We mould plastics and assemble small household appliances, and want to add a robot that vacuums and mops floors. It is for people in flats with hard floors, rugs, pets and little spare time. It must clean under beds, pass between chair legs, find its way in dark rooms and leave rugs dry.

The robot backs into our docking station. Two contacts there, 90 mm apart and 54 mm above the floor, give 20 V and 1 A. Water enters in the middle, 36 mm up. A dust nozzle of 19.5 × 23 mm meets the robot's right side 42 mm up, 108 mm ahead of the contacts.

Our final line has screwdrivers and hand presses, but nobody who can set gears. Anything geared must reach it closed and tested. Owners must be able to remove hair without tools.

| Need | Target or limit |
|---|---|
| Volume | 200,000 a year |
| Turning on the spot | within a 420 mm circle, soft brushes excepted |
| Height | at most 115 mm |
| Mass | at most 4.2 kg |
| Door threshold | 20 mm |
| Speed | at least 0.25 m/s |
| Battery | 14.4 V, as in our other products |
| Run time | 2.3 h at an average of 32 W |
| Dust on board | at least 0.25 l |
| Usable water on board | at least 30 ml |
| Wet surfaces on rugs | raised at least 10 mm |
| Push on furniture before it is sensed | at most 5 N |
| Life | 1,000 h of cleaning, in hair, dust and splashes |
| Safety | IEC 60335-2-2 |
| Factory cost | at most €110, without station |

---

## What the floor asks

The robot weighs about 3.7 kg, or 36 N. The hardest moment is the threshold. A 70 mm wheel meets a 20 mm edge with a lever of √(35² − 15²) = 31.6 mm. If the two wheels carry everything, each needs 18.1 × 31.6 = 572 N mm.

Energy is the other fixed sum: 32 W × 2.3 h = 73.6 Wh.

## Choosing the layout

| Question | Chosen | Alternative, and why it loses |
|---|---|---|
| Outline | round, 350 mm | With its front 183 mm ahead of the axle, as here, a square body whose corners stay within 210 mm could be only 206 mm wide. The wheel arms alone span 294 mm. |
| Finding the way | laser scanner in a turret | A camera alone needs light. The turret adds 18 mm above the lid, which the height limit allows. |
| Wiping | two turning pads | A dragged cloth is simpler, but scrubs only as the robot moves and needs a separate lift. |
| Raising the pads | reverse the pad motor | Two lifting motors with drivers cost more; the price decides. |
| Roller motor | above the roller, parallel to it | In line with the roller, its 38 mm would come off the brush's width. |

The battery lies in front, the roller between the wheels, and the bin, fan and pads behind. Air runs straight back from roller to bin, filter and fan. The water tank stands left of the bin.

## Getting over the threshold

The bottom cover's front ramp rises from 11 to 20.6 mm, and the bumper's foot stays at 22 mm. Skids on the cover and the caster's fork help the low parts over the edge.

Each wheel's gear case is also its swing arm, which saves a separate bracket. A spring pulls 9.3 N at 40 mm above the pivot, and the axle is 68 mm behind it: 9.3 × 40 / 68 = 5.5 N at the tyre. At the end of its 29 mm drop about 3.3 N remains. A switch reports a hanging wheel.

## One gear family for six drives

The same first gear serves all six gearboxes, and the second gear serves five. Five brushed motors share one can size. This cuts tools and part numbers. The fan has a brushless motor.

| Drive | Reduction | Needed | Available at output |
|---|---|---|---|
| Wheel | 61.5 | 0.57 N m at the edge | 0.28 rated, 0.64 peak |
| Pad | 30.9 | 0.12 N m | 0.15 rated |
| Roller | 6.9 | to be tested on carpet | 0.08 rated, 0.14 peak |
| Side brush | 25.7 | to be tested | 0.12 rated |

Each gear stage is taken to pass 93%. The pad's need is 3 N × friction 0.7 × mean radius 48 mm, plus about 18 N mm of drag in its lifting gear. At peak, the wheel's last mesh carries 0.64 / 0.0136 = 47 N. With 5 mm face, module 0.8 and form factor 0.3, that is 39 MPa in acetal: enough briefly, but wear needs testing.

The output shafts run in sintered bushes, two each, or one at the pads. The roller's free end has a ball bearing, because it turns at 1,300 rpm among hair.

## Lifting the wet pads

A hexagonal spindle slides in each pad's output gear. Its cross pin rides on two helical ramps. Running forward, the ramps turn along with the pin. In reverse a wrap spring holds them, and the pin climbs until the pad is 12 mm up.

Spring and weight then make about 4.7 N. On a 36.5° ramp of 9.5 mm mean radius, with 8.5° of friction, lifting takes 4.7 × 9.5 × tan 45° = 45 N mm, well within the drive's 150. The gear's slotted hub pushes the pin itself, at a mean radius of 4.7 mm. Driving the hexagon, whose corners lie at 3.5 mm, would take more side force and so add friction to the lift.

## Feeling furniture

The bumper hangs on three pegs in diamond slots, so it gives way 4 mm backward, or 2 mm back and 2 mm sideways. Two sprung levers return it. Each spring's 2.3 N acts 17 mm from the lever's pivot, and the bumper's curved wall at 19.5 mm: 2 × 2.3 × 17 / 19.5 × 0.88 = 3.5 N backward at rest. At full stroke it is about 4.3 N. The turret's cage also slides and trips a switch, in case a sofa's edge passes above the bumper.

## Materials and processes

At 200,000 a year, moulds pay for nearly every shape. They ask for about 0.6° of draft, even walls near 2.2 mm and rounded inside corners. The chassis's bays open downward, so only the two wheel-pin bores need slides.

| Pieces | Material | Process |
|---|---|---|
| Chassis, bottom cover, gear cases, turret | PC-ABS | injection moulded |
| Outer shell, brush housing, ducts, bin | ABS | injection moulded |
| Gears, cams, levers, coupler | acetal | injection moulded |
| Windows | PC | injection moulded |
| Caster fork | PA6 | injection moulded |
| Tank, board shield | PP | injection moulded |
| Tyres, side brush; roller sleeve | TPU; TPE | injection moulded |
| Flaps, bellows | silicone | pressed in moulds |
| Roller tube | ABS | sawn from extruded tube |
| Bushes | sintered bronze | pressed, sintered |
| Caster axle and stem | C10C steel | cold headed, nickel plated |
| Pad spindles | stainless 420, magnetic for the disc's magnet | sawn, turned, drilled |
| Springs | spring steel, stainless 304 | coiled |
| Charging contacts | phosphor bronze | stamped, plated |
| Seals, squeegee, pads | foam, EPDM, felt | die cut |

## Power, leads and water

Four cells of 3.2 Ah in series give 14.4 V, and two rows give 6.4 Ah, or 92.2 Wh. Cells of 2.6 Ah have the same size and would do when new, with 74.9 Wh, but at 80% capacity they hold 59.9 Wh, enough for only 1.9 h. We buy the pack with protection and thermistor, and add a 10 A fuse for the safety standard. Motors, fan, scanner, camera, pump and sensors are bought too.

Each unit has its own plug on one board. Sockets of the same series and pin count share a pin-out, so a swapped lead does no harm. The rear leads run along the bin's right side and back. Silicone hoses join valve, tank, pump and a nozzle over each pad. A standpipe vents the tank and drains an overfill through the deck.

## Building and servicing it

Gearboxes are closed and tested first. Tank and turret are welded before the final line, which has only screwdrivers and hand presses; the speaker, still glued in there, needs a clip. The pad and side brush drives, fan and tank go into the chassis from above. Wheel modules, brush unit and battery enter from below, and the bottom cover closes them in. Bumper, board, scanner and turret follow, then top cover, bin and lid.

The owner lifts off the magnetic lid to reach the bin. The brush guard unclips, the roller swings out, the caster's roller pulls out, and the pads' discs and the side brush hang on magnets. The side brush's magnet clings to the head of a screw in the drive's shaft; a screw through the brush itself would call for a screwdriver. The roller's coupler is a separate wearing piece held by one screw.

## Check against the brief

| Target | Verdict |
|---|---|
| Volume | not shown: moulds suit it, but their cycle times and the final line's time per robot have to be worked out |
| 420 mm circle | met: 373 mm over the pads; chair legs must stand over 350 mm apart |
| Height | met: 100.5 mm of 115 |
| Mass | met: 3.7 kg of 4.2 |
| 20 mm threshold | to be tested: the ramp clears it by 0.6 mm and peak torque by 12%, but grip on the edge is unproven: a plain tyre would need a friction of 31.6 / 15 = 2.1, more than rubber has, so the 2 mm lugs must hook on, or the wheels must grow. The pads, raised only 12 mm, drag over it and need over 8 mm more lift, and room for it under the deck and the top cover |
| Speed | met: 83 rpm × π × 70 mm = 18.3 m/min = 0.30 m/s, over 0.25 |
| 14.4 V | met: four cells of 3.6 V |
| 2.3 h at 32 W | to be tested: 92.2 / 32 = 2.88 h with new cells, and 73.7 / 32 = 2.30 h at 80% capacity |
| Dust | met as room: about 0.38 l inside the bin, less 0.10 l for the filter, the clean space behind it, catches and finger wells, leaves 0.28 l against 0.25; how full it packs is to be tested |
| Water | met: about 36 ml, with 30 needed, between the full and empty electrodes |
| Wet pads on rugs | met by the ramps' 12 mm against 10; the wrap spring's grip is to be tested |
| 5 N push | missed at the rear, where nothing senses a push by the pads, the shell or the turret; in front to be tested: the springs alone give 3.5 to 4.3 N head-on, and friction in slots and levers comes on top. A push square from the side climbs the slots' 45° edges: at a friction of 0.2 that takes 3.5 × tan 56.3° = 5.2 N to start, and more until it is sensed, so the lever springs must be softer |
| Dark rooms | to be tested; the scanner brings its own light |
| Station | met: contacts 91 mm apart and 54 mm up, valve 36 mm up, dust port 42 mm up and 108 mm ahead of the contacts |
| Closed, tested drives | met: every gear case has its own lid |
| Hair without tools | met at roller, caster and side brush; missed at the drive wheels, which can't come off in their bays. They have 2 mm of room to slide inward but 11 mm of shaft to leave, so they need a mount that lets go from below by hand; how has to be worked out |
| 1,000 h | to be tested, above all the roller motor's brushes; if they wear out sooner, it must be brushless |
| IEC 60335-2-2 | to be tested |
| €110 | not costed; served by shared gears, brushed motors and the reversing lift, but pieces, units and labour have to be priced |

Some weak spots remain:

- The fan can draw 30 W alone, so the controller throttles it to keep the robot's average at 32 W. What pickup that leaves has to be measured.
- At 80% capacity the pack still holds 14.4 × 6.4 × 0.8 = 73.7 Wh; below that it falls short of 2.3 h. Whether the cells keep 80% through 1,000 h has to be checked, and they cost more than those of 2.6 Ah.
- At 0.8 A a full charge takes at least 8 h.
- The turret's four posts each hide about 11° from the scanner.
- The pads stand 18 mm outside the shell at the rear, where no bumper feels a wall. A sprung guard with switches must run round the back from one end of the bumper to the other, outside the pads and inside the 420 mm circle; its push has to be tested, its cost counted, and the station's contacts, valve and nozzle tried for reach past it. The turret's cage slides only backward, and needs forward travel with a switch too.
- Pickup from carpet still has to be measured.
- The side brush's magnet has to be tried on rugs and in long hair: if it is too weak, the brush gets lost, and needs a snap fit.

The model that follows still has the screwed wheels and the unguarded rear. Please hold its release until the hand-released wheels and the rear guard are drawn and tried, and the threshold is crossed.

design.py (build123d, millimetres) builds the pieces and their assembly, and ends with product, the parts list, where each made piece names the folder of its shop programs. Its other words: bodies: what moves as one, the first standing still; joins: how the copies of a body hold; joints: a tree, each at 0 in the pose drawn; stops: copies that meet at the end of a range; couples: gears, screws, belts and cables; followers: pushed along until they touch; rolls: how it runs on the floor; springs: their two ends; cables: drawn only; order: each copy with the way it comes from, and how far; show: about six seconds of the product at work; along: threaded on before the wire is fixed; bends: pressed aside as the other moves; limbs: a latch, tab or flap that bends as part of its piece; yearly: how many are made in a year; spec: the ratings, loads, sizes and flows of such a product; drives: what moves each axis. Part 1 of 4:

FILE: design.py
"""Robot vacuum and mop with a laser scanner turret. The front is toward -y, its left side toward +x."""

import functools
import itertools
import math
from collections import Counter, defaultdict, namedtuple

from build123d import *


# Moulding and fastening
DRAFT = 0.6
SLOPE = math.tan(math.radians(DRAFT))
WALL = 2.2
COVE, THIN_COVE, RIB_COVE = WALL / 2, 0.8, 0.4  # radii where walls meet, where thin ones do, and at a rib's root
SHUT_OFF, GATE_SINK = 3, 0.6  # lean of faces on which the mould's halves shut, and depth of a gate's recess
PILOT, CLEAR, BOSS_D = 2.3, 3.2, 6.2  # for 2.9 thread-forming screws
SMALL_PILOT, SMALL_CLEAR, SMALL_BOSS_D = 1.75, 2.4, 5.2  # for 2.2 thread-forming screws
LEAD_IN = 0.3  # chamfer of journals and seats
SIDES = (1, -1)  # left, right

# Skin
RADIUS, HEIGHT = 175, 100.5
STRIP_Z, BUMPER_Z, SHOULDER_Z, CREST_Z = 22, 29, 76.6, 80
SKIN_WALL, CREST_R, LIP_R, LIP_Z = 2.4, 171, 163, 78
BUMPER_END_Y, REAR_START_Y, BUMPER_TRAVEL = 7, 12, 4
LID_R, LID_CROWN_Z, LID_EDGE_Z, LID_WALL = 158.5, 82.5, 79.8, 3
FINGER_CUP, FINGER_CUP_Z = (149, 170, 6.5), 69.5  # radii and half angle of the cup under the lid's rear edge, and its floor
WINDOW_Z, BEZEL, BEZEL_OPENING, WINDOW = 52, (77, 45.5), (71, 42), (67, 38.5)
BEZEL_PROUD, BEZEL_BLEND = 1.4, 0.6
LENS_STRIP_Z, LENS_FRAME, LENS_RIM = 59, (62.5, 20), 1.2
LENS_X, LENS_Z, LENS_D = 18, 61.5, 5
SIDE_WINDOW_Y, SIDE_WINDOW = -37, (28, 36)
TURRET_Y, CAP_R, CAP_DEPTH, CAP_BLEND = -57, 38.3, 4, 2.5
DISH_R, DISH_Z, CAGE_R, CAGE_FOOT_Z = 41.5, 82, 33.5, 80.3
SCAN_Z, SCAN_SLOT, CAGE_TURN, SCAN_HEAD_R, SCAN_POSE = 88, (42.6, 9.5), 45, 29, -15
TURRET_TRAVEL, TURRET_BUSH = 1.5, (5, 2.5, 7, 1)  # the cage gives way backward; shank and flange of the bushes that guide it
TURRET_TAB_Y, TURRET_SPRING_X, TURRET_SWITCH_X = -11, 12, 24
BUTTON_Y, BUTTONS, BUTTON_TOP_Z = -126, (42, 20), 81
SIDE_BRUSH, SIDE_BRUSH_R, SIDE_BRUSH_POSE, SIDE_BRUSH_ARMS = (-115, -89.5), 81, -86, 3
STAR_ROOT, STAR_TIP, TUFT_D, TUFT_HOLE, TUFT_SEAT = Vector(6, 0, 9.4), Vector(38, 0, 4), 3.2, 3.1, 6
STAR_WAY = (STAR_TIP - STAR_ROOT).normalized()
STAR_HUB = (8, 12, 18)  # z of the hub's rim, of the shaft's end and of its top
STAR_MAGNET, STAR_MAGNET_Z = (8, 2), STAR_HUB[1] - 2.4  # its upper face lies on the head of the shaft's screw
TUFT_ROWS = [(38.6, 3.9, 1.8, 1.8), (50, 2.2, 2.2, 1.4), (65, 1.2, 3.2, 1.1), (SIDE_BRUSH_R, 1.1, 4.2, 0.9)]  # radius, z, half width, half height

# Chassis and covers
DECK_Z, DECK_TOP = 23, 26
DECK_FRONT_R, DECK_REAR_R = 167, 172  # the front arc is set back by the bumper's travel
FLOOR_Z, FLOOR_R, PAN_R, PAN_RIM_Z, PAN_END_Y, PAN_CUP_Z, PAN_WALL = 11, 145, 165, 20.6, 35, 16, 2.6
TOP_Z, TOP_FACE, TOP_CUP_Z, REAR_TOP_Z, GUTTER_Z = 75, 77.5, 70.4, 74, (74.4, 76.1)
PLATFORM_Z = 54  # ceiling of the battery and brush bays
RIB, RIB_Z, RIB_R, RIBS_X, RIBS_Y = 1.8, 14.2, 141, (25.5, 56, 75), (-94, -108)
BATTERY_BAY, BRUSH_BAY, ROLLER_DRIVE_BAY = (-67.6, 67.6, -89.8, -51), (-87, 87, -48.5, 21.5), (36, 101.6, -21.7, 21.4)
BIN_WELL, BIN_WELL_TOP, BIN_PLAY = (-90, 90, 24, 79), 74.8, 0.6
PAN_SCREWS = [(s * x, y) for x, y in ((42, -120), (88, -72), (92, 29), (45, 29)) for s in SIDES]
FLANK_SCREWS, FLANK_CUP_Z = [(s * 157, 22) for s in SIDES], 21
MAGNET_POSTS = [(s * 42, y) for y in (-144, 144) for s in SIDES]
HOOD_POSTS = [(s * x, y) for x, y in ((116, -58), (146, 14)) for s in SIDES]
REAR_SCREWS = [(s * x, y) for x, y in ((161.5, 41.5), (24, 165)) for s in SIDES]
STRIP_SCREW_R, STRIP_SCREW_ANGLES = 170.4, [-90 + s * a for a in (18, 50, 85) for s in SIDES]
STRIP_PLATE_Z, BUMPER_BOSS_TOP = 26.5, 38
GUIDE_POSTS, GUIDE_D, GUIDE_TOP = [(0, -157), (160, -2), (-160, -2)], 5.8, 29.3
BUMPER_SWAY, GUIDE_WASHER = 2, (4.3, 12, 1)  # sideways stroke at half travel; ISO 7093 size 4
LEVER_PIVOT, LEVER_NOSE, LEVER_NOSE_R, LEVER_Z, LEVER_SWING = (48, -130), (80, -148.3), 4, 33, 11
LEVER_SPRING_X, LEVER_SPRING_Y, LEVER_SPRING_LENGTH = 65, -134, 20

# Gears
PRESSURE_ANGLE, SHIFT, THINNING = 20, 0.3, 0.09  # shift and thinning in modules
PINION, CLUSTER_PINION = (0.5, 14), 12  # module and teeth; teeth
PINION_PRESS, SHAFT_FLAT = 0.02, 0.4  # interference on the motor's shaft, and depth of its flat
CLUSTERS = {"First gear": (0.5, 32, 0.6), "Second gear": (0.6, 36, 0.7), "Third gear": (0.7, 38, 0.8)}  # wheel's module and teeth, pinion's module
IDLER = (0.6, 24)
CASE_FLOOR, CASE_RIM, CASE_DEPTH, CASE_WALL = 2.5, 13.5, 16, 2
FACE, LEVEL_A, LEVEL_B = 5, 2.8, 8.2  # face width, and where the two levels of teeth begin
GEAR_PIN, PIN_SOCKET, SHAFT_D, SHAFT_HEX = (2, 14), 1.55, 7.85, 6
GEAR_HUB_D, GEAR_GATE_R = 4.4, 2.8  # the gears on pins are gated beside the hub
BUSH, MOP_BUSH, BUSH_KEY = (8, 11, 3), (12, 15, 3), (2, 0.6)  # bore, outside, length; the key that keeps it from turning
Motor = namedtuple("Motor", "d length boss shaft pitch screw")
MOTOR_370, MOTOR_385 = Motor(24.4, 31, 6.4, 2, 17, 3), Motor(27.7, 38, 10, 2.3, 16, 2.5)  # standard can sizes 370 and 385
# A train runs from the output gear (module, teeth) back to the motor; ways are the directions from axis to axis, lugs are (axis, direction)
# The first two lugs take screws that close the case; on all but the wheels, the others take the screws that mount it
Train = namedtuple("Train", "output gears ways motor lugs")
WHEEL_TRAIN = Train((0.8, 34), ("Third gear", "Second gear", "First gear"), (198, 131, 210, 145), MOTOR_370, ((0, 55), (0, -40), (4, 125), (4, 225)))
MOP_TRAIN = Train((0.7, 54), ("Second gear", "First gear"), (-45, 25, 75), MOTOR_370, ((0, 150), (3, -25), (0, 190), (1, -85), (3, 60)))
SIDE_TRAIN = Train((0.7, 45), ("Second gear", "First gear"), (20, 75, 60), MOTOR_370, ((0, 192), (2, -25), (0, 212), (1, -25), (3, 35)))
ROLLER_TRAIN = Train((0.6, 36), ("Idler gear", "First gear"), (70, 110, 76), MOTOR_385, ((0, 205), (0, -25), (2, 170), (2, -6)))

# Wheel modules
TRACK, AXLE_Y, TYRE_D, TYRE_WIDTH, RIM_D, TREAD, LUGS = 235, 8, 70, 20, 61, 2, 24
ARM_X, ARM_PIVOT, ARM_DROP, PIVOT_PIN = 129, (-60, 30), 25, (4, 55)
PIVOT_PIN_X, PIVOT_BLOCK = 97.5, (95.5, 150.8, 4.5)  # the pin's inner end; x of both ends of its blocks, and their half width
HORN, HORN_R, HOOK_PEG_D = (-63, 70), 4, 4.6
SPRING_X, SPRING_POST_Y = 136.5, 26
TYRE_ROOM, ARM_ROOM, MOTOR_ROOM = (104, 130, -30, 46), (104, 147.6, -68, 29), (90.4, 110, -56.3, -24)
ARCH_R, ARCH_Z, HOOD_Z, ARM_STOP_Y = 41, 31, 58.5, -43.4
HUB_WEB, RIM_RIDGE = (-15.4, -13), 0.7

# Caster
CASTER_Y, CASTER_TRAIL, CASTER_D, CASTER_WIDTH = -120, 8, 24, 18
CHEEK, SKID = 2.8, [(-17, 11.5), (-2, 5)]  # the fork's cheeks, and their lower edge (y, z)
CASTER_WELL_R, CASTER_ROOF_Z, CASTER_BOSS_TOP, FORK_Z, STEM_D = 23, 31, 41, 25.5, 5
AXLE_D, AXLE_NECK, AXLE_FINGER = 3.6, 3, (1.8, 8, 4)  # the finger's thickness, and how far it reaches above and below the axle

# Brush unit
ROLLER_Y, ROLLER_D, ROLLER_HALF, ROLLER_TUBE, ROLLER_FINS = -6, 40, 77, (24, 2), 4
FIN = (2, 9)  # thickness, and depth of the chevron
TUNNEL_R, TUNNEL_HALF, HOUSING_HALF, SKIRT_Z, GUARD_Z = 21.5, 79, 81.2, 6.5, 4.5
FLOAT_PIVOT, FLOAT_SINK, FLOAT_LIFT, TRUNNION_X, LEDGE = (-42, 18), 1.5, 3.5, 60, (16.5, 19)
THROAT, THROAT_Z, THROAT_END_Y = (56, 12), 39, 19
SQUEEGEE, SQUEEGEE_Y, SQUEEGEE_Z = (2 * ROLLER_HALF - 2, 11, 1), 19.5, 0.3
HOOK_X, HOOK_WINDOW, GUARD_STEM, GUARD_RIB_Z = 73, 2.1, TUNNEL_R + WALL + 1.05, 11.5
TRAILING_ARM, TAIL = (14.4, 25), (41.5, 24)  # z of the arms' edges; half width and rear end of the tail
COUPLER, COUPLER_LAND, COUPLER_CROWN, COUPLER_WEB = (12, 2.3), 3, 8, 2.4  # across flats and corner radius; straight length, and angle of the tapers

# Mops
MOP, MOP_LIFT, MOP_SINK, PAD, DISC_D, DRIP_R = (68, 105), 12, 2, (136, 40, 3), 124, 38  # the pads touch on the centre line
GUTTER, DRAINS, DRAIN_ANGLE = 6, 12, 22  # half width of the gutter, and its slots
DRIVE_TOP = DECK_TOP + CASE_DEPTH
CAM_FLOOR, CAM_HUB_R, CAM_FLANGE = 5.3, 11.15, 1.3
CROSS_PIN_Z = DRIVE_TOP + CAM_FLOOR + MOP_SINK + 1.5
MOP_GUIDE = CROSS_PIN_Z + MOP_LIFT + 1.5 - DRIVE_TOP  # the gear's hub reaches so far up inside the cam, to the top of the raised cross pin
MOP_BORE, MOP_SLOT, MOP_SLOT_FLOOR = 7.15, 3.2, CAM_FLOOR - 0.5  # in that hub: the bore round the spindle's corners, and the slot for the cross pin
SPINDLE_HEX, SPINDLE_Z, SPINDLE_LENGTH, CLIP_Z, MOP_SPRING_TOP = 6, 6.5, 47.8, 12.5, 34
WRAP_WIRE, WRAP_PITCH, WRAP_TURNS, WRAP_BEND, WRAP_LEG = 0.8, 0.9, 3.25, 1.2, 1.6
WRAP_SQUEEZE, WRAP_PRELOAD = 0.2, 43  # it is drawn so far into the cam's hub, and coiled so many degrees tighter still
SPINDLE_TIP, CLIP_GROOVE, CROSS_PIN_HOLE = (2.7, 1), (4, 0.8), 2.98  # the groove takes DIN 6799 4
CAM_R, CAM_RAMP, CAM_TURN, TOWER_R, MOP_CAP_Z = (8, 11), (12, 126), 141, 12.45, 67.3
CAP_SCREWS, CAP_EAR_Z = [(0, s * 19.3) for s in SIDES], 5
NOZZLE_WAY = 116  # from the mop's axis

# Air and water
FAN_Y, FAN_R, FAN_Z, FAN_EARS = 120, 33, 44, [(37, 106), (-37, 106), (28, 148)]
DUCT_HALF, DUCT_Z, DUCT_WALL = 29.5, 40, 2
BIN_RIM_Z, BIN_WALL, FILTER, FILTER_Y = 71, 2, (80, 10, 41), 66
FILTER_SEAL, FILTER_Z = (3, 5), 30  # width and thickness of the foam round the filter's sides and foot
GASKET, GASKET_FITTED, LATCH_X, LATCH_Z, LATCH_WIDTH = 3, 2, 59, 61, 14
BRIDGE, NICHE, TONGUE, BARB, TONGUE_END_Z = 1.8, 6, (1.95, 3.5), 0.9, 50  # of a catch, measured inward from the rim's outline
BARB_WIDTH, BIN_GATE = LATCH_WIDTH - 2, (0, sum(BIN_WELL[2:]) / 2)
BIN_RAMP = (3.3, 4.5)  # depth and height of the slope at the foot of the front wall
INLET, INLET_Z, INLET_FLAP, INLET_STUDS = (54, 9.5), 40.1, (58, 33.5, 58, 0.8), [(x, 55.5) for x in (-20, 0, 20)]  # the flap's width, lower and upper edge, thickness
OUTLET, OUTLET_Z, FAN_SEAL = (50, 9.6), 35, (48, 34, 3)
SEAL_WEB, SEAL, SEAL_FITTED = 4, 4, 2.8  # the foam frames that the bin slides past
EMPTYING_Y, EMPTYING_Z, EMPTYING_PORT, EMPTYING_DUCT_Z, EMPTYING_SCREWS = 61, 39.5, (16, 13), 46, [(-108, 81), (-138, 81)]
EMPTYING_BORE, EMPTYING_BORE_Z, FLAP_RECESS = (19.5, 23), 42, 1.2
FLAP_STUDS = [(s * 5, 11) for s in SIDES]
TANK, TANK_CORNER = [(112, 56), (154, 56), (143, 80), (112, 80)], 5  # centres and radius of its corners
TANK_RIM_Z, TANK_SCREW, TANK_BARBS = 68, (99.5, 68), [(134, 32), (131, 62)]
OVERFLOW, OVERFLOW_Z, OVERFLOW_D, PROBE, PROBE_D = (117, 74), 65, (4.6, 7.6), (130, 64), 8
BARB_D = (3.4, 4)  # neck and ridge, for a hose with a bore of 2.5
PUMP, PUMP_SCREW, VALVE_Z = (68, 146), (80, 141), 36
VENTS_X, VENT, VENT_Z, RECEIVER = (12, 18, 24, 30), (3, 22), 58, (12, 8)

# Electrics
BATTERY, BATTERY_LEAD = (134, 38, 39), (8, -70)
BOARD_Z, BOARD_T = 59, 1.6
BOARD = [(-70, -137), (74, -137), (100, -112), (100, -74), (86, -74), (86, -28), (50, -28), (50, -101), (3, -101), (3, -65), (-33.5, -65), (-33.5, -101), (-50, -101),
         (-50, 18), (-76, 18), (-76, -28), (-86, -28), (-86, -96), (-70, -96)]
BOARD_POSTS, BOARD_BOSSES = [(30, -131), (-30, -131), (-64, -101), (92, -92)], [(68, -41), (-66, -41), (-55.5, -3)]
SOCKETS = {  # one for each unit: x, y, direction of the row of pins, and the nets from pin 1
    "battery": (61, -72, 270, "GND NTC PACK"), "camera": (0, -133, 0, "+5V - USB_N USB_P GND GND"), "scanner": (-54, -57, 90, "+5V GND SCAN_RX SCAN_PWM"),
    "roller": (58, -33, 0, "ROLLER_A - ROLLER_B"), "side brush": (-79, -90.5, 0, "SIDE_A - SIDE_B"),
    "speaker": (94, -80, 0, "SPK_A SPK_B"), "carpet": (84, -114, 0, "+5V GND CARPET"), "wall": (-74.5, -37, 90, "SDA +3V3 GND SCL"), "turret": (-55.5, 12, 90, "BUMP_TOP GND"),
    "fan": (-71.5, -17, 90, "FAN_PWM VBAT GND FAN_FG"), "receiver": (-71.5, -4.5, 90, "BEACON_L +3V3 GND BEACON_R"), "level": (-71.5, 5, 90, "WET_HIGH GND WET_LOW"),
    "contacts": (-71.5, 13, 90, "DOCK GND"), "pump": (-64, 11, 90, "+5V PUMP"),
    "left mop": (-64, 0, 90, "MOP_L_A MOP_L_B UP_L +3V3 GND"), "right mop": (-64, -14, 90, "MOP_R_A MOP_R_B UP_R +3V3 GND"),
    "left wheel": (81, -53, 90, "+3V3 GND HALL_L1 HALL_L2 WHEEL_L_A WHEEL_L_B"), "right wheel": (-81, -53, 90, "+3V3 GND HALL_R1 HALL_R2 WHEEL_R_A WHEEL_R_B"),
    "left drop": (81, -41.5, 90, "DROP_L GND"), "right drop": (-81, -41.5, 90, "DROP_R GND"),
    "left flank": (81, -33.5, 90, "CLIFF_L +3V3 GND"), "right flank": (-81, -33.5, 90, "CLIFF_R +3V3 GND"),
    "left front": (56, -129, 90, "CLIFF_FL +3V3 GND"), "right front": (-56, -129, 90, "CLIFF_FR +3V3 GND"),
    "left bumper": (56, -119.5, 90, "BUMP_L +3V3 GND"), "right bumper": (-56, -119.5, 90, "BUMP_R +3V3 GND"),
}
# Sockets of one series and pin count have one pin-out, so that a lead fits no socket that would harm it
SERIES = dict.fromkeys(SOCKETS, "PH") | {"battery": "VH", "camera": "FH12", "fan": "XH", "contacts": "XH", "roller": "XH", "side brush": "XH",
                                         "scanner": "ZH", "level": "ZH", "pump": "ZH", "carpet": "GH", "speaker": "GH"}
PIN_PITCH = {"VH": 3.96, "XH": 2.5, "PH": 2, "ZH": 1.5, "GH": 1.25, "FH12": 0.5}
SOCKET_Z, LEAD_Z, WHEEL_LEAD, CHANNEL = 66.6, 72.6, (97.3, -47.5), (-97.3, 85.2)  # the rear leads run along the bin's right side and its back
LOOM_RIB_X, LOOM_PITCH = 33, 1.8
SHIELD, SHIELD_Z = (-46, 46, -138, -103), 68
SWITCH_X, SWITCH_TOP, BUTTON_STROKE = 10.5, BOARD_Z + BOARD_T + 5, 0.3
SCANNER_EARS, SCANNER_Z, CAGE_EAR_Z, CAGE_EAR = [(s * 38, t * 26) for s in SIDES for t in SIDES], 66, 69, 2.2
CAMERA_EARS, CAMERA_Z = [(s * 12, -136) for s in SIDES], 47
WALL_SENSOR_EAR, WALL_SENSOR_Z = (-152, -52), 62
CLIFF, SENSOR_EAR, SENSOR_EAR_Z = (14, 8), 11.5, 31
CLIFF_SENSORS = [(26, -152, 180), (-26, -152, 0), (155.5, -32, 90), (-155.5, -32, 90)]  # x, y, direction of the screw ear
FORK, FORK_SENSOR, CARPET_SENSOR, SPEAKER = (11, 6), (39.8, -107), (86, -116), (116, -88)
DROP_SWITCH, DROP_SWITCH_Z, DROP_SWITCH_EAR = (144, -40.4), 67.5, 17
PLUNGER_OUT, PLUNGER_STROKE = 3, 2.2  # the hanging arm presses it in by 1.8
TURRET_SWITCH, TURRET_SWITCH_Z = (TURRET_SWITCH_X, TURRET_TAB_Y + PLUNGER_OUT), CAGE_EAR_Z + CAGE_EAR / 2
CONTACT_ANGLE, CONTACT_Z, CONTACT_SCREW_R, CONTACT, CONTACT_HEEL = 15, 46, 164, (16, 14, 0.5), 4.5


# Sketches and features that many pieces share

FRONT = Plane((0, 0, 0), x_dir=(1, 0, 0), z_dir=(0, -1, 0))  # sketch (x, z), drawn forward
REAR = Plane((0, 0, 0), x_dir=(-1, 0, 0), z_dir=(0, 1, 0))  # sketch (-x, z), drawn backward
LEFT = Plane((0, 0, 0), x_dir=(0, 1, 0), z_dir=(1, 0, 0))  # sketch (y, z), drawn toward +x
RIGHT = Plane((0, 0, 0), x_dir=(0, -1, 0), z_dir=(-1, 0, 0))  # sketch (-y, z), drawn toward -x
ORIGIN = [(0, 0)]


def polar(r, angle, about=(0, 0)):
    return about[0] + r * math.cos(math.radians(angle)), about[1] + r * math.sin(math.radians(angle))


def both(*points):
    """Each point on the left side and on the right."""
    return [(s * x, y) for x, y in points for s in SIDES]


def grown(box, by, side=1):
    x0, x1, y0, y1 = box
    return (*sorted((side * (x0 - by), side * (x1 + by))), y0 - by, y1 + by)


def discs(points, d):
    return [Face(Wire.make_circle(d / 2)).moved(Location(p)) for p in points]


def shape(points, r=0):
    """A polygon, its corners rounded."""
    face = Face(Wire.make_polygon(points))
    face = face if face.normal_at().Z > 0 else Face(Wire.make_polygon(points[::-1]))
    return [face.fillet_2d(r, face.vertices()) if r else face]


def oblong(x0, x1, y0, y1, r=0):
    return shape([(x0, y0), (x1, y0), (x1, y1), (x0, y1)], r)


def centred(size, at=(0, 0), r=0, by=0):
    w, h = size[0] / 2 + by, size[1] / 2 + by
    return oblong(at[0] - w, at[0] + w, at[1] - h, at[1] + h, r)


def hexagon(across):
    return shape([polar(across / math.sqrt(3), 60 * k) for k in range(6)])


def placed(sketch, x, y, angle=0):
    return [face.moved(Location((x, y, 0), angle)) for face in sketch]


def spokes(r0, r1, width, count, start=0):
    return [f for k in range(count) for f in placed(oblong(r0, r1, -width / 2, width / 2), 0, 0, start + 360 * k / count)]


def path(*steps):
    """A closed outline: a point is reached by a line, a pair of points by an arc through the first."""
    edges, at = [], steps[0]
    for step in (*steps[1:], steps[0]):
        curved = isinstance(step[0], tuple)
        end = step[1] if curved else step
        if math.dist(at, end) > 1e-6:
            edges.append(Edge.make_three_point_arc(at, step[0], end) if curved else Edge.make_line(at, end))
        at = end
    face = Face(Wire(edges))
    return [face if face.normal_at().Z > 0 else -face]


def band(r0, r1, a0, a1, about=(0, 0)):
    at = lambda r, a: polar(r, a, about)
    return path(at(r0, a0), at(r1, a0), (at(r1, (a0 + a1) / 2), at(r1, a1)), at(r0, a1), (at(r0, (a0 + a1) / 2), at(r0, a0)))


def hull(circles, by=0):
    """The outline that a belt would take round circles (centre, radius)."""
    reach = lambda circle, a: circle[0][0] * math.cos(a) + circle[0][1] * math.sin(a) + circle[1]
    runs = []
    for one, two in itertools.permutations(circles, 2):
        (p, r), (q, s) = one, two
        if math.dist(p, q) > abs(r - s):
            a = math.atan2(q[1] - p[1], q[0] - p[0]) - math.acos((r - s) / math.dist(p, q))
            if all(reach(circle, a) < reach(one, a) + 1e-6 for circle in circles):
                runs.append((math.degrees(a) % 360, one, two))
    runs.sort()
    steps = [polar(runs[0][1][1] + by, runs[0][0], runs[0][1][0])]
    for (a, _, (q, s)), (b, _, _) in zip(runs, runs[1:] + runs[:1]):
        steps += [polar(s + by, a, q), (polar(s + by, a + (b - a) % 360 / 2, q), polar(s + by, b, q))]
    return path(*steps)


def slot(a, b, d):
    return hull([(a, d / 2), (b, d / 2)])


def without(sketch, holes):
    return [rest for face in sketch for rest in (face - holes).faces()]


def drawn(sketch, z0, z1, draft=DRAFT, on=Plane.XY):
    """The sketch extruded from z0 to z1, narrowing toward z1 by the draft."""
    solids = [Solid.extrude(face, (0, 0, z1 - z0)) for face in sketch]
    if draft:
        neutral = Plane((0, 0, 0), z_dir=(0, 0, z1 - z0))
        solids = [s.draft([f for f in s.faces() if abs(f.normal_at().Z) < 0.5], neutral, draft) for s in solids]
    return [s.moved(on.location * Location((0, 0, z0))) for s in solids]


def spun(profile, start=0, sweep=360, at=(0, 0)):
    """The profile (radius, z) revolved about z."""
    return [Solid.revolve(f.moved(Plane.XZ.location), sweep, Axis.Z).moved(Location((*at, 0), start)) for f in profile]


def cove(u, v, way_u, way_v, r=COVE):
    """The section of a fillet in the square corner at (u, v), which opens the given ways. Its back lies in the two walls."""
    at = lambda a, b: (u + way_u * (a - 0.02), v + way_v * b)
    return path(at(r, 0), at(r, -0.5), at(-0.5, -0.5), at(-0.5, r), at(0, r), (at(*polar(r, 225, (r, r))), at(r, 0)))


def corners(solid, inside):
    """The solid's sharp inside corners, or its sharp outside ones."""
    normals = defaultdict(list)
    for face in solid.faces():
        for edge in face.edges():
            normals[edge].append(face.normal_at(edge @ 0.5))
    return [edge for edge, n in normals.items() if n[0].get_angle(n[-1]) > 30 and solid.is_inside(edge @ 0.5 + (n[0] - n[-1]) * 0.05) == inside]


def eased(rooms, mouth, r=COVE):
    """Rooms that open on the level `mouth`, with their corners rounded."""
    return [room.fillet(r, [edge for edge in corners(room, False) if abs((edge @ 0.5).Z - mouth) > 0.01]) for room in rooms]


def footed(walls, z, r=COVE):
    """Walls that stand on the level z, each with a fillet round its foot."""
    (ground,) = drawn(discs(ORIGIN, 4 * RADIUS), z - 1, z, 0)
    return [whole.fillet(r, corners(whole, True)) - ground for whole in (ground + wall for wall in walls)]


def blend(r, *points):
    """Fillets the edges that pass nearest to the points."""
    fillet([min(edges(), key=lambda edge: edge.distance_to(point)) for point in points], r)


def pad(sketch, z0, z1, draft=DRAFT, on=Plane.XY):
    add(drawn(sketch, z0, z1, draft, on))


def pocket(sketch, z0, z1, draft=DRAFT, on=Plane.XY):
    add(drawn(sketch, z0, z1, draft, on), mode=Mode.SUBTRACT)


def prism(sketch, z0, z1, on=Plane.XY):
    pad(sketch, z0, z1, 0, on)


def pierce(sketch, z0, z1, on=Plane.XY):
    pocket(sketch, z0, z1, 0, on)


def turn(profile, mode=Mode.ADD, **where):
    add(spun(profile, **where), mode=mode)


def keep(solids):
    add(solids, mode=Mode.INTERSECT)


def pilots(points, d, mouth, floor):
    """Holes for thread-forming screws, d across where the thread lies."""
    pocket(discs(points, d + 0.1), mouth, floor)


def journal(d, root, end):
    r, way = d / 2 - abs(end - root) * SLOPE, math.copysign(LEAD_IN, end - root)
    turn(shape([(0, root), (d / 2, root), (r, end - way), (r - LEAD_IN, end), (0, end)]))


def seat(d, mouth, floor, at=(0, 0)):
    way = math.copysign(LEAD_IN, floor - mouth)
    turn(shape([(0, mouth), (d / 2 + LEAD_IN, mouth), (d / 2, mouth + way), (d / 2, floor), (0, floor)]), Mode.SUBTRACT, at=at)


def barb(plane, length):
    """A hose barb that stands on the plane."""
    neck, ridge = (d / 2 for d in BARB_D)
    profile = shape([(0, 0), (neck, 0), (neck, length - 3), (ridge, length - 2.7), (neck - 0.2, length), (0, length)])
    add([solid.moved(plane.location) for solid in spun(profile)])


def bosses(points, z0, z1, d=BOSS_D, pilot=PILOT, floor=None):
    """Screw bosses, cored down to the wall that they stand on."""
    pad(discs(points, d), z0, z1)
    pilots(points, pilot, z1, z0 if floor is None else floor)


def fence(outline, z0, z1):
    """A low wall that locates a unit; outline(by) is the unit's foot, grown."""
    prism(outline(1.7), z0, z1)
    pierce(outline(0.2), z0, z1)


def handed(side):
    if side < 0:
        mirror(about=Plane.YZ, mode=Mode.REPLACE)


# The skin


def skin_r(z, by=0):
    """Radius of the bumper and rear wall, which lean in by the draft."""
    return RADIUS + by - (z - BUMPER_Z) * SLOPE


def skin_layer(inner, outer):
    return spun(shape([(skin_r(20, inner), 20), (skin_r(20, outer), 20), (skin_r(85, outer), 85), (skin_r(85, inner), 85)]), start=90)


def shoulder():
    """The rounded edge from the outer wall up to the crest."""
    edge = skin_r(SHOULDER_Z)
    return (edge, SHOULDER_Z), ((edge - 1.1, CREST_Z - 0.95), (CREST_R, CREST_Z))


def bumper_openings():
    """Front and side window, as the slides core them."""
    return (drawn(centred(BEZEL_OPENING, (0, WINDOW_Z), 5), 190, 166, 0, FRONT),
            drawn(centred(SIDE_WINDOW, (-SIDE_WINDOW_Y, WINDOW_Z), 3), 190, 162, 0, RIGHT))


def horseshoe(profile, end_y):
    """The profile revolved round the front half, and run straight on to end_y."""
    flank = drawn(profile, 0, -end_y, 0, FRONT)[0]
    return [*spun(profile, 180, 180), flank, flank.mirror(Plane.YZ)]


def make_bumper():
    screws = [polar(STRIP_SCREW_R, a) for a in STRIP_SCREW_ANGLES]
    with BuildPart() as bumper:
        add(horseshoe(path((skin_r(BUMPER_Z, -SKIN_WALL), BUMPER_Z), (RADIUS, BUMPER_Z), *shoulder(), (LIP_R, LIP_Z), (LIP_R, SHOULDER_Z),
                           (skin_r(SHOULDER_Z, -SKIN_WALL), SHOULDER_Z - 0.3)), BUMPER_END_Y))
        blend(THIN_COVE, (0, -skin_r(SHOULDER_Z, -SKIN_WALL), SHOULDER_Z - 0.3))  # under the lip
        for angle in STRIP_SCREW_ANGLES:  # bosses for the strip
            pad(placed(slot((0, 0), (1, 0), SMALL_BOSS_D), *polar(STRIP_SCREW_R, angle), angle), BUMPER_BOSS_TOP, BUMPER_Z)
        pilots(screws, SMALL_PILOT, BUMPER_Z, BUMPER_BOSS_TOP - 1.2)
        for opening in bumper_openings():
            add(opening, mode=Mode.SUBTRACT)
    return bumper.part


def make_bumper_strip():
    """The band along the bumper's foot. Its tabs have diamond slots, which centre it in front and let it give way backward and to either side."""
    (front_x, front_y), (flank_x, flank_y), _ = GUIDE_POSTS
    reach = GUIDE_D / 2 + BUMPER_SWAY + 2.6
    with BuildPart() as strip:
        turn(path((DECK_FRONT_R + 0.6, STRIP_PLATE_Z), (RADIUS - 2.4, STRIP_PLATE_Z), (RADIUS - 2.3, STRIP_Z), (RADIUS - 1.4, STRIP_Z),
                  ((RADIUS - 0.4, STRIP_Z + 1.1), (RADIUS - 0.1, STRIP_Z + 3)), (RADIUS, BUMPER_Z - 0.6), (RADIUS - 0.6, BUMPER_Z), (DECK_FRONT_R + 0.6, BUMPER_Z)), start=90)
        pierce(oblong(-200, 200, BUMPER_END_Y, 200), 0, 100)
        tabs = shape([(front_x - 15, -169), (front_x + 15, -169), (front_x + reach, front_y + 5.7), (front_x - reach, front_y + 5.7)], 2)
        tabs += [f for s in SIDES for f in oblong(*grown((flank_x - reach, 170, flank_y - BUMPER_TRAVEL - 5.7, flank_y + 5.7), 0, s), 2)]
        prism(tabs, STRIP_PLATE_Z, BUMPER_Z)
        fillet(strip.edges().filter_by(Axis.Z).filter_by(lambda edge: abs(math.hypot(edge.center().X, edge.center().Y) - DECK_FRONT_R - 0.6) < 0.01 and edge.center().Y < 0), 4)
        for x, y in GUIDE_POSTS:
            ways = [(x, y - BUMPER_TRAVEL + 0.15), (x, y - 0.15)] + [(x + s * (BUMPER_SWAY - 0.15), y - BUMPER_TRAVEL / 2) for s in SIDES]
            pierce(hull([(way, GUIDE_D / 2 + 0.2) for way in ways]), STRIP_PLATE_Z, BUMPER_Z)
        pierce(discs([polar(STRIP_SCREW_R, a) for a in STRIP_SCREW_ANGLES], SMALL_CLEAR), STRIP_PLATE_Z, BUMPER_Z)
    return strip.part


def facing(size, z, r, inner, outer, by=0, draft=0, on=FRONT, at=0):
    """A rounded rectangle cut from a layer of the skin."""
    block = drawn(centred(size, (at, z), r + by, by), 180, 160, draft, on)[0]
    return block.intersect(skin_layer(inner, outer)[0]).solids()


def make_bezel():
    with BuildPart() as bezel:
        add(facing(BEZEL, WINDOW_Z, 7, 0.1, BEZEL_PROUD))
        fillet(min(bezel.faces(), key=lambda face: face.center().Y).edges(), BEZEL_BLEND)
        add(facing(BEZEL_OPENING, WINDOW_Z, 5, -2.8, 0.5, -0.1))
        add(facing(WINDOW, WINDOW_Z, 4, -1.4, 3), mode=Mode.SUBTRACT)
        pierce(centred(WINDOW, (0, WINDOW_Z), 2, -2), 160, 180, FRONT)
    return bezel.part


def make_front_window():
    """Black, but clear to infrared."""
    with BuildPart() as window:
        add(facing(WINDOW, WINDOW_Z, 4, -1.35, 0.15, -0.1))
        pierce(centred(LENS_FRAME, (0, LENS_STRIP_Z), 1.5, -3), 160, 180, FRONT)
    return window.part


def make_lens_frame():
    with BuildPart() as frame:
        add(facing(LENS_FRAME, LENS_STRIP_Z, 3.5, 0.2, BEZEL_PROUD))
        pierce(centred(LENS_FRAME, (0, LENS_STRIP_Z), 3.5 - LENS_RIM, -LENS_RIM), 160, 180, FRONT)
    return frame.part


def make_lens_pane():
    with BuildPart() as pane:
        add(facing(LENS_FRAME, LENS_STRIP_Z, 3.5, 0.2, BEZEL_PROUD - 0.1, -LENS_RIM - 0.1))
        pierce(discs(both((LENS_X, LENS_Z)), LENS_D + 0.1), 160, 180, FRONT)
    return pane.part


def make_side_window():
    with BuildPart() as window:
        add(facing(SIDE_WINDOW, WINDOW_Z, 3, -SKIN_WALL - 0.5, 0, -0.1, on=RIGHT, at=-SIDE_WINDOW_Y))
        add(facing(SIDE_WINDOW, WINDOW_Z, 3, -SKIN_WALL - 1.25, -SKIN_WALL - 0.05, 2, on=RIGHT, at=-SIDE_WINDOW_Y))  # flange
        add(facing(SIDE_WINDOW, WINDOW_Z, 3, -5, -1.7, -1.7, on=RIGHT, at=-SIDE_WINDOW_Y), mode=Mode.SUBTRACT)
    return window.part


def dome(by=0):
    """The lid's crown as an arc from its edge to the axis."""
    edge = LID_R - 2
    sphere = (edge ** 2 + (LID_CROWN_Z - LID_EDGE_Z) ** 2) / (2 * (LID_CROWN_Z - LID_EDGE_Z))
    at = lambda r: (r, LID_CROWN_Z + by - sphere + math.sqrt(sphere ** 2 - r ** 2))
    return at(edge), at(edge / 2), at(0)


def button_opening(by):
    half = (BUTTONS[0] - BUTTONS[1]) / 2
    return slot((-half, BUTTON_Y), (half, BUTTON_Y), BUTTONS[1] + 2 * by)


def turret_opening(by):
    return slot((0, TURRET_Y), (0, TURRET_Y + TURRET_TRAVEL), 2 * (DISH_R + by))


def finger_cup(by):
    inner, outer, half = FINGER_CUP
    half += math.degrees(by / LID_R)
    (face,) = band(inner - by, outer + by, 90 - half, 90 + half)
    return [face.fillet_2d(5 + by, face.vertices())]


def make_lid():
    edge, middle, crown = dome()
    under_edge, under_middle, under_crown = dome(-LID_WALL)
    with BuildPart() as lid:
        turn(path((LID_R, TOP_FACE), (LID_R, TOP_FACE + 0.5), ((LID_R - 0.6, LID_EDGE_Z - 0.55), edge), (middle, crown), under_crown,
                  (under_middle, (under_edge[0] - 2, TOP_FACE))), start=90)
        pad(discs(MAGNET_POSTS, 8.4), LID_EDGE_Z - 1, TOP_CUP_Z + 4.6)  # magnet seats
        pierce(discs(MAGNET_POSTS, 6.1), TOP_CUP_Z, TOP_CUP_Z + 7.6)
        pierce(turret_opening(0.3) + button_opening(0.3), TOP_Z, HEIGHT)
    return lid.part


def make_top_cover():
    """The deck under the lid, with the rear half of the rim."""
    edge, inner = skin_r(REAR_TOP_Z), skin_r(REAR_TOP_Z, -SKIN_WALL)
    with BuildPart() as cover:
        turn(path((0, TOP_Z), (LID_R + 2.5, TOP_Z), (CREST_R - 0.5, CREST_Z - 2.3), ((inner - 0.5, CREST_Z - 2.8), (inner - 0.05, SHOULDER_Z - 0.5)), (inner, REAR_TOP_Z),
                  (edge, REAR_TOP_Z), *shoulder(), (LID_R + 2, TOP_FACE), (0, TOP_FACE)), start=-90)
        front = Face(Wire.make_polygon([(-200, -200), (200, -200), (200, REAR_START_Y), (-200, REAR_START_Y)])) - discs(ORIGIN, 2 * LID_R)[0]
        pierce(front.faces(), 0, HEIGHT)
        end = math.degrees(math.asin(BUMPER_END_Y / LID_R))
        turn(oblong(LID_R - 1.5, LIP_R - 0.3, *GUTTER_Z), start=180 - end, sweep=180 + 2 * end)  # floor of the gap that the bumper's lip enters
        (under_rim,) = spun(shape([(0, 0), (edge - 1.2, 0), (edge - 1.2, SHOULDER_Z + 1), (CREST_R - 0.3, CREST_Z - 1.2), (LID_R + 2.2, TOP_Z + 1.2), (0, TOP_Z + 1.2)]), start=-90)
        add(drawn(finger_cup(WALL + 0.2), CREST_Z, FINGER_CUP_Z - WALL)[0].intersect(under_rim).solids())
        pocket(finger_cup(0), CREST_Z, FINGER_CUP_Z)  # a fingertip reaches under the lid's rear edge
        for points, d in ((MAGNET_POSTS, 9), (HOOD_POSTS, 6.4)):  # screw cups
            pad(discs(points, d + 3.6), TOP_Z, TOP_CUP_Z)
            pocket(discs(points, d), TOP_FACE, TOP_CUP_Z + 2)
            pierce(discs(points, CLEAR), TOP_CUP_Z, TOP_FACE)
        pierce(turret_opening(0.4) + button_opening(0.3) + oblong(*grown(BIN_WELL, 0.8), 5), TOP_Z, TOP_FACE)
    return cover.part


def make_button():
    """The left half of the pill, about its stem; the right one is the same piece turned round."""
    r, inner, flange_z = BUTTONS[1] / 2, 0.2 - SWITCH_X, TOP_Z - 2.1
    centre = BUTTONS[0] / 2 - r - SWITCH_X
    half = lambda by, back=0: path((inner + back, -r - by), (centre, -r - by), ((centre + r + by, 0), (centre, r + by)), (inner + back, r + by))
    with BuildPart() as button:
        prism(half(1.6), flange_z, flange_z + 1.5)  # clear of the cover, so that it can't hold the switch down
        pad(half(0), flange_z + 1.5, BUTTON_TOP_Z)
        chamfer(button.faces().sort_by(Axis.Z)[-1].edges(), 0.35)
        blend(0.5, (centre + r, 0, flange_z + 1.5))  # under the cover
        add(eased(drawn(half(-1.6, 1.6), flange_z, BUTTON_TOP_Z - 1.8), flange_z, THIN_COVE), mode=Mode.SUBTRACT)
        pad(discs(ORIGIN, 3.4), BUTTON_TOP_Z - 1.8, SWITCH_TOP)
    return button.part


def scan_slots():
    """The four windows of the cage, as the slides core them."""
    return [drawn(centred(SCAN_SLOT, (0, SCAN_Z), 4, 0.3), 46, 19, 1, FRONT.rotated((0, 0, a))) for a in (0, 90, 180, 270)]


def make_turret_cage():
    """With its windows on the axes; it stands turned, so that a post looks forward. Its ears slide on bushes, and a tab behind it meets the spring and the switch."""
    top, tab_y = HEIGHT - 2, TURRET_TAB_Y - TURRET_Y
    lean = (top - CAGE_FOOT_Z) * SLOPE
    with BuildPart() as cage:
        turn(path((DISH_R, CAGE_EAR_Z), (DISH_R - 0.15, DISH_Z), (DISH_R - 1.2, DISH_Z), ((CAGE_R + 3, CAGE_FOOT_Z + 0.4), (CAGE_R, CAGE_FOOT_Z)), (CAGE_R - lean, top),
                  (CAGE_R - 2 - lean, top), (CAGE_R - 1.85, CAGE_FOOT_Z - 2), (CAGE_R + 2, CAGE_FOOT_Z - 1.9), (DISH_R - 2.1, DISH_Z - 2.9), (DISH_R - 2, CAGE_EAR_Z)), start=90)
        blend(COVE, (CAGE_R, 0, CAGE_FOOT_Z), (DISH_R - 2.1, 0, DISH_Z - 2.9))  # at the floor of the dish
        ears = [f for x, y in SCANNER_EARS for f in hull([((x, y), 5), ((x, y - TURRET_TRAVEL), 5), ((x * 0.75, y * 0.75), 6)])]
        ears += oblong(TURRET_SPRING_X - 4.5, TURRET_SWITCH_X + 3.5, DISH_R / 2, tab_y, 1) + oblong(TURRET_SPRING_X - 1.8, TURRET_SPRING_X + 1.8, tab_y - 1, tab_y + 4, 0.8)
        prism(placed(without(ears, discs(ORIGIN, 2 * DISH_R - 3.4)), 0, 0, -CAGE_TURN), CAGE_EAR_Z, CAGE_EAR_Z + CAGE_EAR)
        slots = [f for x, y in SCANNER_EARS for f in slot((x, y - 0.17), (x, y - TURRET_TRAVEL + 0.17), TURRET_BUSH[0] + 0.4)]
        pierce(placed(slots, 0, 0, -CAGE_TURN), CAGE_EAR_Z, TOP_Z)
        add([s for window in scan_slots() for s in window], mode=Mode.SUBTRACT)
    return cage.part


def make_turret_cap():
    under, pilot = HEIGHT - 2, CAGE_R - 2.35
    with BuildPart() as cap:
        turn(path((0, under), (pilot - 1.3, under), (pilot - 1.25, under - 1.8), (pilot - 0.3, under - 1.8), (pilot, under - 1.5), (pilot, under), (CAP_R - 2.7, under), ((CAP_R - 2.2, under - 0.2), (CAP_R - 2, under - 0.7)),
                  (CAP_R - 1.9, HEIGHT - CAP_DEPTH), (CAP_R, HEIGHT - CAP_DEPTH), (CAP_R - 0.1, HEIGHT), (0, HEIGHT)), start=90)
        fillet(cap.faces().sort_by(Axis.Z)[-1].edges(), CAP_BLEND)
    return cap.part


def rear_openings():
    """Vents, the docking receiver's window, valve hole and contact slots, and the emptying port, as the slides core them."""
    vents = [f for x in VENTS_X for s in SIDES for f in centred(VENT, (s * x, VENT_Z), 1.2)] + centred(RECEIVER, (0, VENT_Z), 2)
    slots = [f for s in SIDES for f in centred((CONTACT[0] + 1, 2.6), (s * polar(RADIUS - 1.2, 90 - CONTACT_ANGLE)[0], CONTACT_Z + 1), 0.5)]
    return (drawn(vents + slots + discs([(0, VALVE_Z)], 8.3), 190, 161, 0, REAR),
            drawn(centred(EMPTYING_BORE, (-EMPTYING_Y, EMPTYING_BORE_Z), 3), 190, 154, 0, RIGHT))


def make_rear_wall():
    inner = DECK_REAR_R + 0.3
    with BuildPart() as wall:
        turn(path((inner + 0.1, STRIP_Z), (RADIUS - 1.2, STRIP_Z), ((RADIUS - 0.35, STRIP_Z + 1.1), (RADIUS - 0.1, STRIP_Z + 3)), (RADIUS, DECK_TOP + 1), (skin_r(REAR_TOP_Z), REAR_TOP_Z),
                  (inner + 0.45, REAR_TOP_Z), (inner, DECK_TOP + 1)), start=-90)
        pocket(oblong(-200, 200, -200, REAR_START_Y + 0.5), REAR_TOP_Z, STRIP_Z)
        pad(discs(REAR_SCREWS, BOSS_D + 0.4), DECK_TOP, DECK_TOP + 9)
        for x, y in REAR_SCREWS:  # a rib ties each boss to the wall
            pad(placed(oblong(2, 6.6, -0.85, 0.85), x, y, math.degrees(math.atan2(y, x))), DECK_TOP, DECK_TOP + 9)
        pilots(REAR_SCREWS, PILOT, DECK_TOP + 9, DECK_TOP)
        for openings in rear_openings():
            add(openings, mode=Mode.SUBTRACT)
    return wall.part


def round_star(part):
    return [part.moved(Location((0, 0, 0), 360 * k / SIDE_BRUSH_ARMS)) for k in range(SIDE_BRUSH_ARMS)]


def make_side_brush(drilled=True):
    """Its magnet clings to the screw in the shaft's end, so that it pulls off by hand."""
    rim, floor, top = STAR_HUB
    with BuildPart() as star:
        turn(path((0, STAR_MAGNET_Z), (STAR_MAGNET[0] / 2 + 0.03, STAR_MAGNET_Z), (STAR_MAGNET[0] / 2 + 0.1, rim), (8.8, rim), (9, rim + 1), (8.9, floor), (5.6, floor + 1.5), (5.5, top), (0, top)), start=60)
        add(round_star(Solid.make_cone(2.7, 2.5, (STAR_TIP - STAR_ROOT).length, Plane(STAR_ROOT, z_dir=STAR_WAY))))
        if drilled:
            add(round_star(Solid.make_cylinder(TUFT_HOLE / 2, TUFT_SEAT, Plane(STAR_TIP, z_dir=-STAR_WAY))), mode=Mode.SUBTRACT)
        pocket(hexagon(SHAFT_HEX + 0.1), top, rim)  # takes the shaft and its screw's head
    return star.part


def make_tuft():
    """A bundle of nylon bristles that spreads where it lies on the floor."""
    with BuildPart() as tuft:
        add(Solid.make_cylinder(TUFT_D / 2, TUFT_SEAT + 1, Plane(STAR_TIP - STAR_WAY * TUFT_SEAT, z_dir=STAR_WAY)))
        for x, z, wide, high in TUFT_ROWS:
            with BuildSketch(LEFT.offset(x)), Locations((0, z)):
                Ellipse(wide, high)
        loft()
    return tuft.part


# Chassis and bottom cover

PAN_CENTRE = (0, BUMPER_TRAVEL)
SENSOR_SCREWS = [polar(SENSOR_EAR, a, (x, y)) for x, y, a in CLIFF_SENSORS] + both((FORK_SENSOR[0] - 9, FORK_SENSOR[1] + 5)) + [polar(13, -90, CARPET_SENSOR)]
CONTACT_SCREWS = both(polar(CONTACT_SCREW_R, 90 - CONTACT_ANGLE))
SCANNER_SCREWS = [(x, y + TURRET_Y) for x, y in SCANNER_EARS]
DROP_SCREWS = both((DROP_SWITCH[0], DROP_SWITCH[1] + DROP_SWITCH_EAR))
TURRET_SWITCH_SCREW = (TURRET_SWITCH[0], TURRET_SWITCH[1] + DROP_SWITCH_EAR)
NOZZLE = polar(DRIP_R, NOZZLE_WAY, MOP)


def cliff_windows(by):
    return [f for x, y, a in CLIFF_SENSORS for f in placed(centred(CLIFF, r=1 + by, by=by), x, y, a)]


def pin_bore(side):
    """The wheel arm's pin slips through the outer block and is pressed into the inner one; as the slide cores it."""
    r, mouth = PIVOT_PIN[0] / 2, PIVOT_BLOCK[1]
    profile = shape([(0, PIVOT_PIN_X), (r - 0.02, PIVOT_PIN_X), (r - 0.02, ARM_ROOM[0] - 0.6), (r + 0.05, ARM_ROOM[0] - 0.2), (r + 0.05, mouth - 0.5), (r + 0.45, mouth - 0.1), (r + 0.45, RADIUS), (0, RADIUS)])
    return [solid.moved(across(0, *ARM_PIVOT, side).location) for solid in spun(profile)]


def cradle(x, y, foot, z):
    """Holds the end of a lever spring that lies along y at the height z."""
    face = y - (z - foot) * SLOPE
    pad(shape([(x - 5, y - 6), (x - 3.2, y - 6), (x - 3.2, face), (x + 3.2, face), (x + 3.2, y - 6), (x + 5, y - 6), (x + 5, y + 2), (x - 5, y + 2)]), foot, z + 4)
    pad(oblong(x - 0.8, x + 0.8, y - 6, y + 1), foot, z - 3.1)


def switch_stand(x, y, foot, z):
    """A boss for the ear of a detector switch, and two cheeks that keep it from turning."""
    bosses([(x, y + DROP_SWITCH_EAR)], foot, z - 1, SMALL_BOSS_D, SMALL_PILOT)
    pad([f for s in SIDES for f in oblong(x + s * 3.8 - 0.75, x + s * 3.8 + 0.75, y + 10.4, y + 12.8)], foot, z - 1.5)


def bays(by=0, z0=DECK_Z):
    """The rooms that open downward, grown by a wall: battery, brush unit, wheels and caster."""
    room = lambda box, top, side=1: drawn(oblong(*grown(box, by, side), by * 0.9), z0, top + by)
    rooms = room(BATTERY_BAY, PLATFORM_Z) + room(BRUSH_BAY, PLATFORM_Z) + drawn(discs([(0, CASTER_Y)], 2 * (CASTER_WELL_R + by)), z0, CASTER_ROOF_Z + by)
    rooms += room(ROLLER_DRIVE_BAY, PLATFORM_Z)
    arch = drawn(discs([(AXLE_Y, ARCH_Z)], 2 * (ARCH_R + by)), -200, 200, 0, LEFT)[0]
    for side in SIDES:
        rooms += room(TYRE_ROOM, ARCH_Z + ARCH_R + 1, side)[0].intersect(arch).solids()
        rooms += room(ARM_ROOM, HOOD_Z, side) + room(MOTOR_ROOM, HOOD_Z, side)
    return rooms

def tall_posts():
    """Posts on the deck, cored from below: (points, height, pilot)."""
    return [(MAGNET_POSTS, TOP_CUP_Z, PILOT), (BOARD_POSTS, BOARD_Z, PILOT), ([TANK_SCREW], TANK_RIM_Z, PILOT), (CONTACT_SCREWS, CONTACT_Z, PILOT),
            ([WALL_SENSOR_EAR], WALL_SENSOR_Z, SMALL_PILOT), (EMPTYING_SCREWS, EMPTYING_DUCT_Z, PILOT)]


def throat_window():
    """From the brush bay into the bin's well. It widens downward, as the core shuts off in it."""
    half, lean = THROAT[0] / 2 + 6, (PLATFORM_Z - DECK_Z) * math.tan(math.radians(SHUT_OFF))
    return drawn(oblong(*grown((-half, half, BRUSH_BAY[3] - 2, BIN_WELL[2] + 0.1), lean)), DECK_Z, PLATFORM_Z, SHUT_OFF)


def under_ribs():
    """A grid under the front of the deck, and the cheeks of the battery."""
    x0, x1, y0, y1 = BATTERY_BAY
    reach = lambda u: math.sqrt(RIB_R ** 2 - u ** 2)
    ribs = [f for x in RIBS_X for s in SIDES for f in oblong(s * x - RIB / 2, s * x + RIB / 2, BUMPER_TRAVEL - reach(x), RIBS_Y[0] if x < x1 else y1 - 2)]
    ribs += oblong(-RIBS_X[-1], RIBS_X[-1], RIBS_Y[0] - RIB / 2, RIBS_Y[0] + RIB / 2)
    ribs += [f for s in SIDES for f in oblong(*grown((RIBS_X[0], RIBS_X[-1], RIBS_Y[1] - RIB / 2, RIBS_Y[1] + RIB / 2), 0, s))]
    return ribs + [f for s in SIDES for f in oblong(*grown((x1, x1 + RIB, RIBS_Y[0], y1 - 2), 0, s))]
